We keep getting asked for a centre marking tool for the A station of CNC thick turret punch presses. It presses a small cone into the sheet where the program says, so people can drill, bend or weld there later. No slug. Figure on 1,000 a year, at no more than €60 each to make. Tips go blunt, so allow at least 2 mm of regrinding, and keep running costs down after that.

It goes into the press's own guide: 16 mm bore, 18 mm mouth 7 mm deep (on the guides we have here), 37 mm flange on top, 116 mm from the flange's top to the face that clamps the sheet. Nothing may be wider than that flange, and an A station tip may be 12.7 mm across at most. Standard length is 208.5 mm from struck face to tip. Some presses can't program the ram, which always bottoms 207.5 mm above the die. On those it still has to make a 0.5 mm mark in anything from 0.8 to 6.3 mm sheet. Some rams also blow oil mist at 5 bar through a 4 mm hole; get that to the sliding faces and the tip.

Usual marks are 0.5 mm deep, now and then 1.5 mm in stainless, at up to 400 hits a minute. The tool's own play shouldn't move a mark more than 0.05 mm. Between hits the tip must sit at least 0.5 mm inside the guide. The guide should press on the sheet with 0.5 to 1.5 kN before the tip touches: less won't beat the station's lifters, more prints a ring in soft sheet. The setter needs to change depth in steps of 0.25 mm or finer with hand tools, and it has to stay set. When the tool is lifted out, the guide should come with it, but still pull off by hand.

The designer's answer:

## What the ram and the sheet ask for

**Length.** With the ram bottoming 207.5 mm above the die, a 0.5 mm mark in sheet of thickness t needs a tool 208 − t long. That is 207.2 mm for 0.8 mm sheet and 201.7 mm for 6.3 mm. Regrinding adds 2 mm beyond the standard 208.5. I take 201.5 to 211 mm, a range of 9.5 mm.

**Force.** I choose a 90° cone with a 0.2 mm tip. At 1.5 mm deep it is 3.2 mm across, or 8.0 mm². At about 2,000 MPa of indentation pressure in stainless steel, that is 16 kN. A 120° cone would be 5.4 mm across at that depth and need about 46 kN. A usual 0.5 mm mark stays under 3 kN.

**Travel.** I let the tip rest 1 mm inside the guide. A deep mark with a tip reground by 2 mm then takes 1 + 2 + 1.5 = 4.5 mm. I design for 7 mm at every setting.

## Layout: a spring-loaded punch that stands on the guide

A collar stands on the guide's flange. The punch slides through it, and a spring between collar and head holds the punch up against the collar's neck. That stop traps the preload and fixes where the tip rests, whatever the length setting. The ram pushes tool and guide down together until the guide clamps the sheet; then only head, punch and spring move.

| Choice | Taken | Alternative | Why it loses |
|---|---|---|---|
| Tip | Separate point in a body | One-piece punch | A worn-out tip scraps a ground body 178 mm long, and one steel must be both shock-tough and very hard |
| Length | Threaded head | Shims under a fixed head | Every depth change means undoing the preload |
| Lock | Radial set screw | Locknut | Above the head the ram strikes it; below, it is inside the spring |
| Spring | One wire coil | Disc springs | At about 0.5 mm each for 25 mm discs, 16.5 mm of setting and travel takes over thirty |

## A spring soft enough for the setting range

Preload changes as the head is turned, and a tip reground by 2 mm travels 3 mm before it touches. To stay between 0.5 and 1.5 kN over 9.5 + 3 = 12.5 mm, the rate must be under 1,000 / 12.5 = 80 N/mm.

The flange allows 37 mm, so the spring is 36 mm outside, in 6 mm wire with 7 active coils: 80,000 × 6⁴ / (8 × 30³ × 7) ≈ 69 N/mm, specified as 70. Free length is 81 mm.

- At 208.5 mm it is 70.5 mm long: 10.5 × 70 = 735 N.
- At the longest setting it gives 8 × 70 = 560 N; at the shortest, 17.5 × 70 = 1,225 N.
- Solid length is 9 × 6 = 54 mm. The shortest setting leaves 9.5 mm, so 7 mm of travel is free.
- Worst stress is at the shortest setting and full travel, 1,715 N: 8 × 1,715 × 30 / (π × 6³) × 1.29 ≈ 785 MPa, about 45% of the wire's 1,760 MPa.

Collar and head each have a 23 mm spigot inside the 24 mm coil.

## Getting 16 kN from head to tip

The 8 mm point flares to a 9.2 mm foot on the body's front face. Inside the chamfered socket mouth the seat starts at 7 mm, leaving 28 mm², so 570 MPa. Without the flare it would be 11.8 mm² and 1,360 MPa, close to the body's yield of about 1,500 MPa.

Behind the seat, the 9.6 mm square round the 6 mm socket has 64 mm²: 250 MPa. The stem's thread relief, 10.2 mm across with a 4 mm bore, has 69 mm²: 230 MPa.

An M4 cone-point screw bears on one flank of a vee in the shank and draws the foot onto its seat. It carries none of the marking force, only the pull back out of the sheet. It sits in an oil groove, 0.7 mm under the land, so it cannot touch the guide.

## Setting the depth and keeping it

The thread is M12 × 1.25, so one flat of the hexagon is 1.25 / 6 = 0.21 mm. With the tool lifted out and the guide pulled off, a bar through the body's 5 mm cross hole holds the punch while a 32 mm spanner turns the head.

An M6 screw with a brass tip presses on the stem's thread without damaging it. At 4 N m it pushes with about 3.3 kN, and friction on both sides of the stem holds about 2 × 3,300 × 0.15 × 0.006 = 6 N m. It is only 5 mm above the spring's seat, so its tip is still wholly on the thread at 211 mm.

## Guiding and oiling

The land is ground to 15.98 mm and is 86 mm long, which puts the tip 115 mm below the flange face. Three grooves hold oil. Mist passes through the open head and down the stem's 4 mm bore to the cross hole. A shallow channel links the grooves, and a vent leads into one of four front pockets and onto the point. The same bore takes a rod to push out a broken point.

An O-ring on the collar's neck grips the guide's mouth. The gap is (18 − 14.7) / 2 = 1.65 mm, so the 2 mm cord is squeezed 17.5%.

## Cut from bar, in lots of a hundred

At 1,000 a year and €60, forging dies do not pay. Hexagon bar also saves milling the head's flats, and only the small point needs high-speed steel.

| Piece | Material | Process | What it asks of the shape |
|---|---|---|---|
| Punch body | Tool steel S7, 54 HRC | Turn, gun-drill, mill, harden, grind | Centre hole, thread relief, round pocket corners; air hardening suits the 0.6 mm rim |
| Point | High-speed steel M2, 61 HRC | Turn, harden, grind, polish | Grinding stock, lead-in chamfer |
| Collar | 42CrMo4, 42 HRC | Turn, harden, blacken | Play on the stem that allows for hardening |
| Head | 42CrMo4, 42 HRC | Saw hexagon bar, turn, drill, tap, harden, blacken | Main thread tapped after the cross hole |
| Spring | Spring steel, chrome-silicon wire | Coil, grind ends, shot peen, blacken | Closed ends |
| Point screw, lock screw | 42CrMo4 | Bought, with locking patch | M4 × 5, M6 × 8 |
| O-ring | Nitrile rubber | Bought | 14.5 × 2 |

## Assembly without a spring press

1. Push the point into the body and tighten its screw.
2. Roll the O-ring onto the collar; slide the collar over the stem, neck first, then the spring.
3. Screw on the head. The free spring ends level with the stem, and the head's threaded spigot reaches 10 mm into it, so about seven turns are engaged before the spring loads.
4. Set the length, tighten the lock screw and make a trial mark.

## Check against the brief

| Target | Verdict |
|---|---|
| Guide fit, 37 mm limit | Met: land 15.98, neck 17.8, widest 37 mm |
| Tip at most 12.7 mm | Met: 8 mm, foot 9.2 mm |
| 208.5 mm; 0.8 to 6.3 mm sheet | Met: 201.5 to 211 mm |
| 2 mm of regrinding, then low running costs | Met: 2.5 mm; after that only the point is replaced, not costed |
| Tip 0.5 mm inside the guide | Met: 1 mm |
| 0.5 to 1.5 kN on the sheet | Not shown with spring tolerance: nominally at least 560 N, and at most 1,225 + 3 × 70 = 1,435 N as a tip reground by 2 mm touches; the spring drawing must hold the load within 60 N |
| 1.5 mm deep in stainless | Met by calculation from head to foot: at most 570 MPa, at the seat; the tip's life at 2,000 MPa to be tested |
| 0.05 mm from play | Met by calculation: with 0.03 mm of guide play the tip is at most 0.015 + 0.03 × 23 / 85 + 0.005 = 0.028 mm off its place; grinding run-out to be measured |
| 400 hits a minute | To be tested |
| Steps of 0.25 mm | Met: 0.21 mm a flat |
| Stays set | To be tested |
| Mist to faces and tip | Path provided; flow to be tested |
| Guide stays on, pulls off by hand | To be tested |
| €60 at 1,000 a year | Not costed; bar stock, bought small parts and the separate point serve it |

Weak spots still open:

- There is no inner down stop. A tool left too long under a fixed ram overloads the point, though the spring does not go solid. A gauge for the 208 − t length has to be added before release.
- The spring force clears both its limits by only about 60 N, less than 1 mm of spring length, so each spring lot needs checking.
- The 18 mm mouth may differ on other guides, and the O-ring's grip depends on it. The buyer must say which other mouths it has to fit.
- The length is held by friction alone, and nothing stops the head at 211 mm; beyond that the lock screw's tip starts to run off the thread. The design needs an end stop or a limit mark there.

design.py (build123d, millimetres) builds the pieces and their assembly, and ends with product, the parts list, where each made piece names the folder of its shop programs. Its other words: bodies: what moves as one, the first standing still; joints: a tree, each at 0 in the pose drawn; after: joints that move first; holds_by: the pair that keeps a setting, or hand, or load; stops: copies that meet at the end of a range; springs: their two ends; order: each copy with the way it comes from, and how far; show: about six seconds of the product at work; stands: false if it is held, hung or bolted down; mounted: what a wall, door or bench holds; part_of: the larger machine; yearly: how many are made in a year; spec: the ratings, loads, sizes and flows of such a product.

FILE: design.py
"""Centre point marking tool for the A station of a thick turret punch press."""
from math import radians, tan

from build123d import *


TOOL_LENGTH = 208.5  # thick turret A: from the head's face to the tip
SHORTEN = 7  # for sheet up to 6.3 under a ram that goes to piercing depth
LENGTHEN = 2.5  # makes up for regrinding
STROKE = 7  # free at every setting; marking takes about 1.5, and the ram ends the travel
MARK_FORCE = 16000  # newtons: a mark set 1.5 deep in stainless steel; the usual 0.5 takes under 3000
EDGE = 0.3

# Point, from the seat of its foot
POINT_D, POINT_L, CONE_ANGLE, TIP_D = 8, 23, 90, 0.2
CONE_H = (POINT_D - TIP_D) / 2 / tan(radians(CONE_ANGLE / 2))
FOOT_D, FOOT_H, FOOT_BLEND = 9.2, 0.4, 0.6
SOCKET_D, SOCKET_DEPTH, SOCKET_CHAMFER = 6, 28, 0.5
SHANK_D, SHANK_L, SHANK_CHAMFER, SHANK_FILLET = SOCKET_D - 0.01, 26, 0.5, 0.5
VEE_W, VEE_DEPTH, VEE_OFFSET = 3, 0.9, 0.4  # the point screw's cone bears on the rear flank and draws the foot onto its seat
GRIP_D, GRIP_L, GRIP_PITCH, GRIP_KEY, GRIP_TIP_D = 4, 5, 0.7, 2, 0.8  # point screw, with a 90 degree cone

# Punch body, from its front face
LAND_D, LAND_L, RIM_EDGE = 16 - 0.02, 86, 0.2  # runs in the thick turret A guide
HOLE_D, HOLE_SINK, HOLE_Z = 5, 6, 41.5  # lets the oil out, and takes a bar while the head is turned
BAND_W, BAND_DEPTH, BAND_RAMP = 11, 0.4, 0.6
GROOVE_W, GROOVE_DEPTH, GROOVE_RAMP, GROOVE_PITCH = 5, 0.6, 0.9, 20.5
OIL_GROOVES = [  # middle, width, depth, ramp
    (HOLE_Z - GROOVE_PITCH, GROOVE_W, GROOVE_DEPTH, GROOVE_RAMP),
    (HOLE_Z, BAND_W, BAND_DEPTH, BAND_RAMP),
    (HOLE_Z + GROOVE_PITCH, GROOVE_W, GROOVE_DEPTH, GROOVE_RAMP),
]
OIL_BORE = 4  # brings the ram's oil mist down the stem, and takes a rod to push out a broken point
CHANNEL_D, CHANNEL_DEPTH, CHANNEL_END = 2, 0.3, HOLE_Z + GROOVE_PITCH  # links the oil grooves on the far side
VENT_D, VENT_DEPTH = 2, 1.5  # lets the mist out of the channel, into a pocket and onto the point
GRIP_Z = HOLE_Z - GROOVE_PITCH  # the point screw lies in the front oil groove, clear of the guide
VEE = (GRIP_Z - VEE_OFFSET, VEE_W, VEE_DEPTH, VEE_DEPTH)  # in the point's shank
GRIP_TOP = (SHANK_D + GRIP_TIP_D - VEE_W) / 2 + VEE_OFFSET + GRIP_L  # from the axis, with the screw tight
DIMPLE_D, DIMPLE_Z, DIMPLE_ANGLE = 1.5, 32, 25
DRILL_ANGLE = 118
SQUARE, POCKET_D = 9.6, 14.8  # the rim is kept 0.6 thick
POCKET_CORNER = 0.6  # rounded for the cutter
POCKET_DEPTH = 4
STEM_D, STEM_FILLET = 12, 0.5
PITCH, THREAD_L, THREAD_CHAMFER = 1.25, 22, 1  # M12 x 1.25
RELIEF_W, RELIEF_DEPTH, RELIEF_RAMP = 6, 0.9, 1.6  # its far ramp stops the head just past the shortest setting
CENTRE_D, CENTRE_ANGLE = 5.5, 60
BODY_L = TOOL_LENGTH - POINT_L - SHORTEN - 0.5  # the stem stays under the head's face at every setting
RELIEF = (BODY_L - THREAD_L - RELIEF_W / 2, RELIEF_W, RELIEF_DEPTH, RELIEF_RAMP)

# Collar, from the end of its neck
NECK_D, NECK_L = 18 - 0.2, 6  # goes into the guide's mouth, taken as 18
RING_D, RING_CORD, RING_Z = 14.5, 2, 3.5  # holds the guide on, and sits stretched on its groove's floor
RING_GROOVE_D, RING_GROOVE_W = 14.7, 2.8  # the ring is squeezed 17.5% in that mouth
COLLAR_D, COLLAR_T, COLLAR_EDGE = 37, 5, 0.5
COLLAR_BORE, BORE_CHAMFER = STEM_D + 0.4, 0.5
SPIGOT_D, SPIGOT_L, SPIGOT_CHAMFER = 23, 10, 1  # on collar and head, to centre the spring

# Head, from the spring's seat
HEAD_AF, HEAD_T, HEAD_CORNER_D, HEAD_EDGE = 32, 18, 36, 0.5
CROWN_D, CROWN_ANGLE = 22, 20
CROWN_H = (HEAD_CORNER_D - CROWN_D) / 2 * tan(radians(CROWN_ANGLE))
SCREW_D, SCREW_L, SCREW_PITCH, SCREW_KEY = 6, 8, 1, 3  # locks the length
SCREW_TIP_D, SCREW_TIP_L = 4, 1.5  # brass, which spares the stem's thread
SCREW_Z = 5  # low enough to meet the stem at the longest setting
LOCK_TURN = 360  # one turn back frees the head

# Spring
SPRING_D, WIRE_D, ACTIVE_COILS = 36, 6, 7
SPRING_FREE = 81  # 730 N of preload, from 560 to 1220 over the settings

# Places along the tool, from the tip
COLLAR_AT = POINT_L + LAND_L
SPRING_AT = COLLAR_AT + NECK_L + COLLAR_T
HEAD_AT = TOOL_LENGTH - HEAD_T
SPRING_L = HEAD_AT - SPRING_AT
BODY_TURN, HEAD_TURN = -135, -42


def cone_height(diameter, angle):
    return diameter / 2 / tan(radians(angle / 2))


def rims(part, z):
    """The circular edges at that height, smallest first."""
    return part.edges().filter_by(GeomType.CIRCLE).filter_by_position(Axis.Z, z - 0.01, z + 0.01).sort_by(SortBy.RADIUS)


def groove_outline(radius, middle, width, depth, ramp):
    """Radius and height of a groove's corners, rising."""
    low, high = middle - width / 2, middle + width / 2
    return [(radius, low), (radius - depth, low + ramp), (radius - depth, high - ramp), (radius, high)]


def make_point():
    foot, side = FOOT_D / 2, POINT_D / 2
    with BuildPart() as point:
        with BuildSketch(Plane.XZ):
            with BuildLine():
                Polyline((foot, -FOOT_H), (foot, 0), (SHANK_D / 2, 0), (SHANK_D / 2, SHANK_L), (0, SHANK_L), (0, -POINT_L),
                         (TIP_D / 2, -POINT_L), (side, CONE_H - POINT_L), (side, -FOOT_H - FOOT_BLEND))
                RadiusArc((side, -FOOT_H - FOOT_BLEND), (foot, -FOOT_H), FOOT_BLEND)
            make_face()
            Polygon(*groove_outline(SHANK_D / 2, *VEE), align=None, mode=Mode.SUBTRACT)
        revolve(axis=Axis.Z)
        chamfer(rims(point, SHANK_L), SHANK_CHAMFER)
        fillet(rims(point, 0)[0], SHANK_FILLET)
    return point.part


def pocket_face():
    """One of the four pockets between the square and the rim, on +X."""
    with BuildSketch() as pocket:
        Circle(POCKET_D / 2)
        split(bisect_by=Plane.YZ.offset(SQUARE / 2))
        fillet(pocket.vertices().group_by(Axis.X)[0], POCKET_CORNER)
    return pocket.face()


def make_punch_body():
    with BuildPart() as body:
        with BuildSketch():
            Circle(LAND_D / 2)
        extrude(amount=LAND_L)
        with BuildSketch(Plane.XY.offset(LAND_L)):
            Circle(STEM_D / 2)
        extrude(amount=BODY_L - LAND_L)
        chamfer(rims(body, 0), RIM_EDGE)
        chamfer(rims(body, LAND_L)[-1], EDGE)
        fillet(rims(body, LAND_L)[0], STEM_FILLET)
        chamfer(rims(body, BODY_L), THREAD_CHAMFER)
        with BuildSketch(Plane.XZ):  # oil grooves, thread relief, centre hole, socket
            for groove in OIL_GROOVES:
                Polygon(*groove_outline(LAND_D / 2, *groove), align=None)
            Polygon(*groove_outline(STEM_D / 2, *RELIEF), align=None)
            Polygon((0, BODY_L), (CENTRE_D / 2, BODY_L), (0, BODY_L - cone_height(CENTRE_D, CENTRE_ANGLE)), align=None)
            Polygon((0, 0), (SOCKET_D / 2, 0), (SOCKET_D / 2, SOCKET_DEPTH), (0, SOCKET_DEPTH + cone_height(SOCKET_D, DRILL_ANGLE)), align=None)
        revolve(axis=Axis.Z, mode=Mode.SUBTRACT)
        chamfer(rims(body, 0)[0], SOCKET_CHAMFER)
        Hole(OIL_BORE / 2)
        with BuildSketch():
            with PolarLocations(0, 4):
                add(pocket_face())
        extrude(amount=POCKET_DEPTH, mode=Mode.SUBTRACT)
        with Locations(*[Rot(Z=turn) * Pos(LAND_D / 2 - BAND_DEPTH, 0, HOLE_Z) * Rot(Y=90) for turn in (0, 180)]):
            CounterSinkHole(HOLE_D / 2, HOLE_SINK / 2, counter_sink_angle=90)
        with BuildSketch(Plane.XY.offset(POCKET_DEPTH)):  # oil channel
            with PolarLocations((LAND_D + CHANNEL_D) / 2 - CHANNEL_DEPTH, 1, start_angle=180):
                Circle(CHANNEL_D / 2)
        extrude(amount=CHANNEL_END - POCKET_DEPTH, mode=Mode.SUBTRACT)
        for diameter, z, depth in (VENT_D, POCKET_DEPTH, VENT_DEPTH), (GRIP_D, GRIP_Z, LAND_D / 2):  # vent, tapped hole for the point screw
            with Locations(Pos(-LAND_D / 2, 0, z) * Rot(Y=-90)):
                Hole(diameter / 2, depth)
        with Locations(Rot(Z=DIMPLE_ANGLE) * Pos(LAND_D / 2, 0, DIMPLE_Z) * Rot(Y=90)):
            Cone(0, DIMPLE_D / 2, cone_height(DIMPLE_D, DRILL_ANGLE), align=(Align.CENTER, Align.CENTER, Align.MAX), mode=Mode.SUBTRACT)
    return body.part


def make_collar():
    seat = NECK_L + COLLAR_T
    with BuildPart() as collar:
        for diameter, start, length in (NECK_D, 0, NECK_L), (COLLAR_D, NECK_L, COLLAR_T), (SPIGOT_D, seat, SPIGOT_L):
            with BuildSketch(Plane.XY.offset(start)):
                Circle(diameter / 2)
            extrude(amount=length)
        Hole(COLLAR_BORE / 2)
        with BuildSketch(Plane.XZ):  # O-ring groove
            with Locations((RING_GROOVE_D / 2, RING_Z)):
                Rectangle(RING_CORD, RING_GROOVE_W, align=(Align.MIN, Align.CENTER))
        revolve(axis=Axis.Z, mode=Mode.SUBTRACT)
        chamfer([rims(collar, z)[-1] for z in (0, NECK_L, seat)], COLLAR_EDGE)
        chamfer([rims(collar, z)[0] for z in (0, seat + SPIGOT_L)], BORE_CHAMFER)
        chamfer(rims(collar, seat + SPIGOT_L)[-1], SPIGOT_CHAMFER)
    return collar.part


def make_head():
    corner = HEAD_CORNER_D / 2
    with BuildPart() as head:
        with BuildSketch(Plane.XZ):
            Polygon((0, -SPIGOT_L), (SPIGOT_D / 2, -SPIGOT_L), (SPIGOT_D / 2, 0), (corner - HEAD_EDGE, 0), (corner, HEAD_EDGE),
                    (corner, HEAD_T - CROWN_H), (CROWN_D / 2, HEAD_T), (0, HEAD_T), align=None)
        revolve(axis=Axis.Z)
        chamfer(rims(head, -SPIGOT_L), SPIGOT_CHAMFER)
        with BuildSketch():
            RegularPolygon(HEAD_AF / 2, 6, major_radius=False)
        extrude(amount=HEAD_T, both=True, mode=Mode.INTERSECT)
        Hole(STEM_D / 2)
        chamfer([rims(head, z)[0] for z in (-SPIGOT_L, HEAD_T)], EDGE)
        with Locations(Pos(0, HEAD_AF / 2, SCREW_Z) * Rot(X=-90)):  # tapped for the lock screw
            CounterSinkHole(SCREW_D / 2, SCREW_D / 2 + EDGE, HEAD_AF / 2, counter_sink_angle=90)
    return head.part


def make_spring():
    with BuildPart() as spring:
        with BuildSketch():
            Circle(SPRING_D / 2)
            Circle(SPRING_D / 2 - WIRE_D, mode=Mode.SUBTRACT)
        extrude(amount=SPRING_L)
    return spring.part


def make_o_ring():
    with BuildPart() as ring:
        Torus((RING_GROOVE_D + RING_CORD) / 2, RING_CORD / 2)
    return ring.part


def set_screw(diameter, length, key, tip):
    """From its top face down; tip: radius and height of the corners at its end."""
    with BuildPart() as screw:
        with BuildSketch(Plane.XZ):
            Polygon((0, 0), (0, -length), *tip, (diameter / 2, 0), align=None)
        revolve(axis=Axis.Z)
        chamfer(rims(screw, 0), EDGE)
        with BuildSketch():
            RegularPolygon(key / 2, 6, major_radius=False)
        extrude(amount=-key, mode=Mode.SUBTRACT)
    return screw.part


def make_point_screw():
    return set_screw(GRIP_D, GRIP_L, GRIP_KEY, [(GRIP_TIP_D / 2, -GRIP_L), (GRIP_D / 2, cone_height(GRIP_D - GRIP_TIP_D, 90) - GRIP_L)])


def make_lock_screw():
    shoulder = SCREW_TIP_L - SCREW_L
    return set_screw(SCREW_D, SCREW_L, SCREW_KEY, [(SCREW_TIP_D / 2, -SCREW_L), (SCREW_TIP_D / 2, shoulder), (SCREW_D / 2, shoulder + SCREW_PITCH / 2)])


# The tool lies along Y with its tip at y = 0.
TOOL = Pos(Z=COLLAR_D / 2) * Rot(X=-90)
BODY = TOOL * Pos(Z=POINT_L) * Rot(Z=BODY_TURN)
HEAD = TOOL * Pos(Z=HEAD_AT) * Rot(Z=HEAD_TURN)
GRIP = BODY * Pos(-GRIP_TOP, 0, GRIP_Z) * Rot(Y=-90)
SCREW = HEAD * Pos(0, STEM_D / 2 + SCREW_L, SCREW_Z) * Rot(X=-90)


def on_axis(y):
    return [0, y, COLLAR_D / 2]


if __name__ == "__main__":
    assembly = Compound(children=[
        TOOL * Pos(Z=COLLAR_AT) * make_collar(),  # Collar-1
        TOOL * Pos(Z=COLLAR_AT + RING_Z) * make_o_ring(),  # O-ring-1
        BODY * make_punch_body(),  # Punch body-1
        BODY * make_point(),  # Point-1
        GRIP * make_point_screw(),  # Point screw-1
        TOOL * Pos(Z=SPRING_AT) * make_spring(),  # Spring-1
        HEAD * make_head(),  # Head-1
        SCREW * make_lock_screw(),  # Lock screw-1
    ])

product = {
    "name": "Centre point marking tool, thick turret A station",
    "yearly": 1000,
    "part_of": "CNC turret punch press",
    "stands": False,
    "mounted": ["Collar-1"],  # it stands on the station's guide, which rides on lifters and is still only once it clamps the sheet
    "pieces": {
        "Punch body": {"folder": "punch_body", "material": "tool steel S7", "finish": "bright steel",
                       "threads": [{"male": True, "d": STEM_D, "pitch": PITCH, "from": [0, 0, BODY_L], "to": [0, 0, BODY_L - THREAD_L]},
                                   {"male": False, "d": GRIP_D, "pitch": GRIP_PITCH, "from": [GROOVE_DEPTH - LAND_D / 2, 0, GRIP_Z], "to": [-SOCKET_D / 2, 0, GRIP_Z]}]},
        "Point": {"folder": "point", "material": "high-speed steel M2", "finish": "bright steel"},
        "Collar": {"folder": "collar", "material": "alloy steel 42CrMo4", "finish": "blackened steel"},
        "Head": {"folder": "head", "material": "alloy steel 42CrMo4", "finish": "blackened steel",
                 "threads": [{"male": False, "d": STEM_D, "pitch": PITCH, "from": [0, 0, -SPIGOT_L], "to": [0, 0, HEAD_T]},
                             {"male": False, "d": SCREW_D, "pitch": SCREW_PITCH, "from": [0, HEAD_AF / 2, SCREW_Z], "to": [0, STEM_D / 2, SCREW_Z]}]},
        "Spring": {"folder": "spring", "material": "spring steel", "finish": "blackened steel"},
        "Point screw": {"bought": f"set screw M{GRIP_D}x{GRIP_L} 45H with 90 degree cone point and locking patch", "material": "alloy steel 42CrMo4",
                        "finish": "blackened steel", "grams": 0.3,
                        "threads": [{"male": True, "d": GRIP_D, "pitch": GRIP_PITCH, "from": [0, 0, 0], "to": [0, 0, (GRIP_D - GRIP_TIP_D) / 2 - GRIP_L]}]},
        "O-ring": {"bought": f"ORING {RING_D}x{RING_CORD}", "material": "rubber NBR", "finish": "black rubber"},
        "Lock screw": {"bought": f"set screw M{SCREW_D}x{SCREW_L} 45H with brass tip and locking patch", "material": "alloy steel 42CrMo4",
                       "finish": "blackened steel", "grams": 1.2,
                       "threads": [{"male": True, "d": SCREW_D, "pitch": SCREW_PITCH, "from": [0, 0, 0], "to": [0, 0, SCREW_TIP_L - SCREW_L]}]},
    },
    "bodies": {
        "collar": ["Collar-1", "O-ring-1"],
        "punch": ["Punch body-1", "Point-1", "Point screw-1"],
        "head": ["Head-1"],
        "lock screw": ["Lock screw-1"],
    },
    "joints": [
        # The round punch can also turn
        {"name": "stroke", "type": "slide", "on": "collar", "moves": "punch", "at": on_axis(COLLAR_AT), "axis": [0, -1, 0], "range": [0, STROKE]},
        # Unscrewed further, head and lock screw come off their threads
        {"name": "length", "type": "screw", "on": "punch", "moves": "head", "at": on_axis(HEAD_AT), "axis": [0, 1, 0], "pitch": PITCH,
         "range": [-360 * SHORTEN / PITCH, 360 * LENGTHEN / PITCH], "after": {"lock": LOCK_TURN}, "holds_by": ["Lock screw-1", "Punch body-1"]},
        {"name": "lock", "type": "screw", "on": "head", "moves": "lock screw", "at": SCREW.position, "axis": SCREW.z_axis.direction,
         "pitch": SCREW_PITCH, "range": [0, LOCK_TURN]},
    ],
    "stops": [{"joint": "stroke", "at": 0, "between": ["Punch body-1", "Collar-1"]}],
    "springs": [{"copy": "Spring-1", "from": ["collar", on_axis(SPRING_AT)], "to": ["head", on_axis(HEAD_AT)]}],
    "order": [
        {"put": ["Punch body-1"]},
        {"put": ["Point-1"], "from": [0, -1, 0], "travel": 30},
        {"put": ["Point screw-1"], "from": GRIP.z_axis.direction, "travel": 10},
        {"group": "retainer", "steps": [{"put": ["Collar-1"]}, {"put": ["O-ring-1"], "from": [0, -1, 0], "travel": 10}]},
        {"put": ["@retainer"], "from": [0, 1, 0], "travel": 105},
        {"put": ["Spring-1"], "from": [0, 1, 0], "travel": 95},
        {"put": ["Head-1"], "from": [0, 1, 0], "travel": 30},  # screwed on, which preloads the spring
        {"put": ["Lock screw-1"], "from": SCREW.z_axis.direction, "travel": 15},
    ],
    "show": [
        {"move": {"stroke": STROKE}, "seconds": 1.2}, {"move": {"stroke": 0}, "seconds": 0.6},
        {"move": {"lock": LOCK_TURN}, "seconds": 0.5}, {"move": {"length": 360}, "seconds": 1.3}, {"move": {"lock": 0}, "seconds": 0.5},
        {"move": {"stroke": STROKE}, "seconds": 0.7}, {"move": {"stroke": 0}, "seconds": 0.4},
        {"move": {"stroke": STROKE}, "seconds": 0.4}, {"move": {"stroke": 0}, "seconds": 0.4},
    ],
    "spec": {
        "size": [COLLAR_D, TOOL_LENGTH, COLLAR_D],
        "grams": 570,
        "mates": [["Punch body-1", "thick turret A guide bore 16"], ["Collar-1", "thick turret A guide mouth 18"]],
        # The drive is the ram of a 20 t press, which strikes the head and takes the point's load
        "work": [{"drive": "stroke", "by": "motor", "out": "stroke", "travel": STROKE, "newtons": MARK_FORCE, "rated": 200000}],
        # Air carries the ram's oil mist to the side hole; from there the guide closes its way
        "flows": [{"of": "air", "bar": 5, "in": on_axis(POINT_L + BODY_L - 3), "out": (BODY * Pos(LAND_D / 2 - 2, 0, HOLE_Z)).position, "bore": 3}],
        "loads": [{"on": "Point-1", "newtons": MARK_FORCE, "way": [0, 1, 0], "at": on_axis(0)},
                  {"on": "Head-1", "newtons": MARK_FORCE, "way": [0, -1, 0], "at": on_axis(TOOL_LENGTH)}],
    },
}
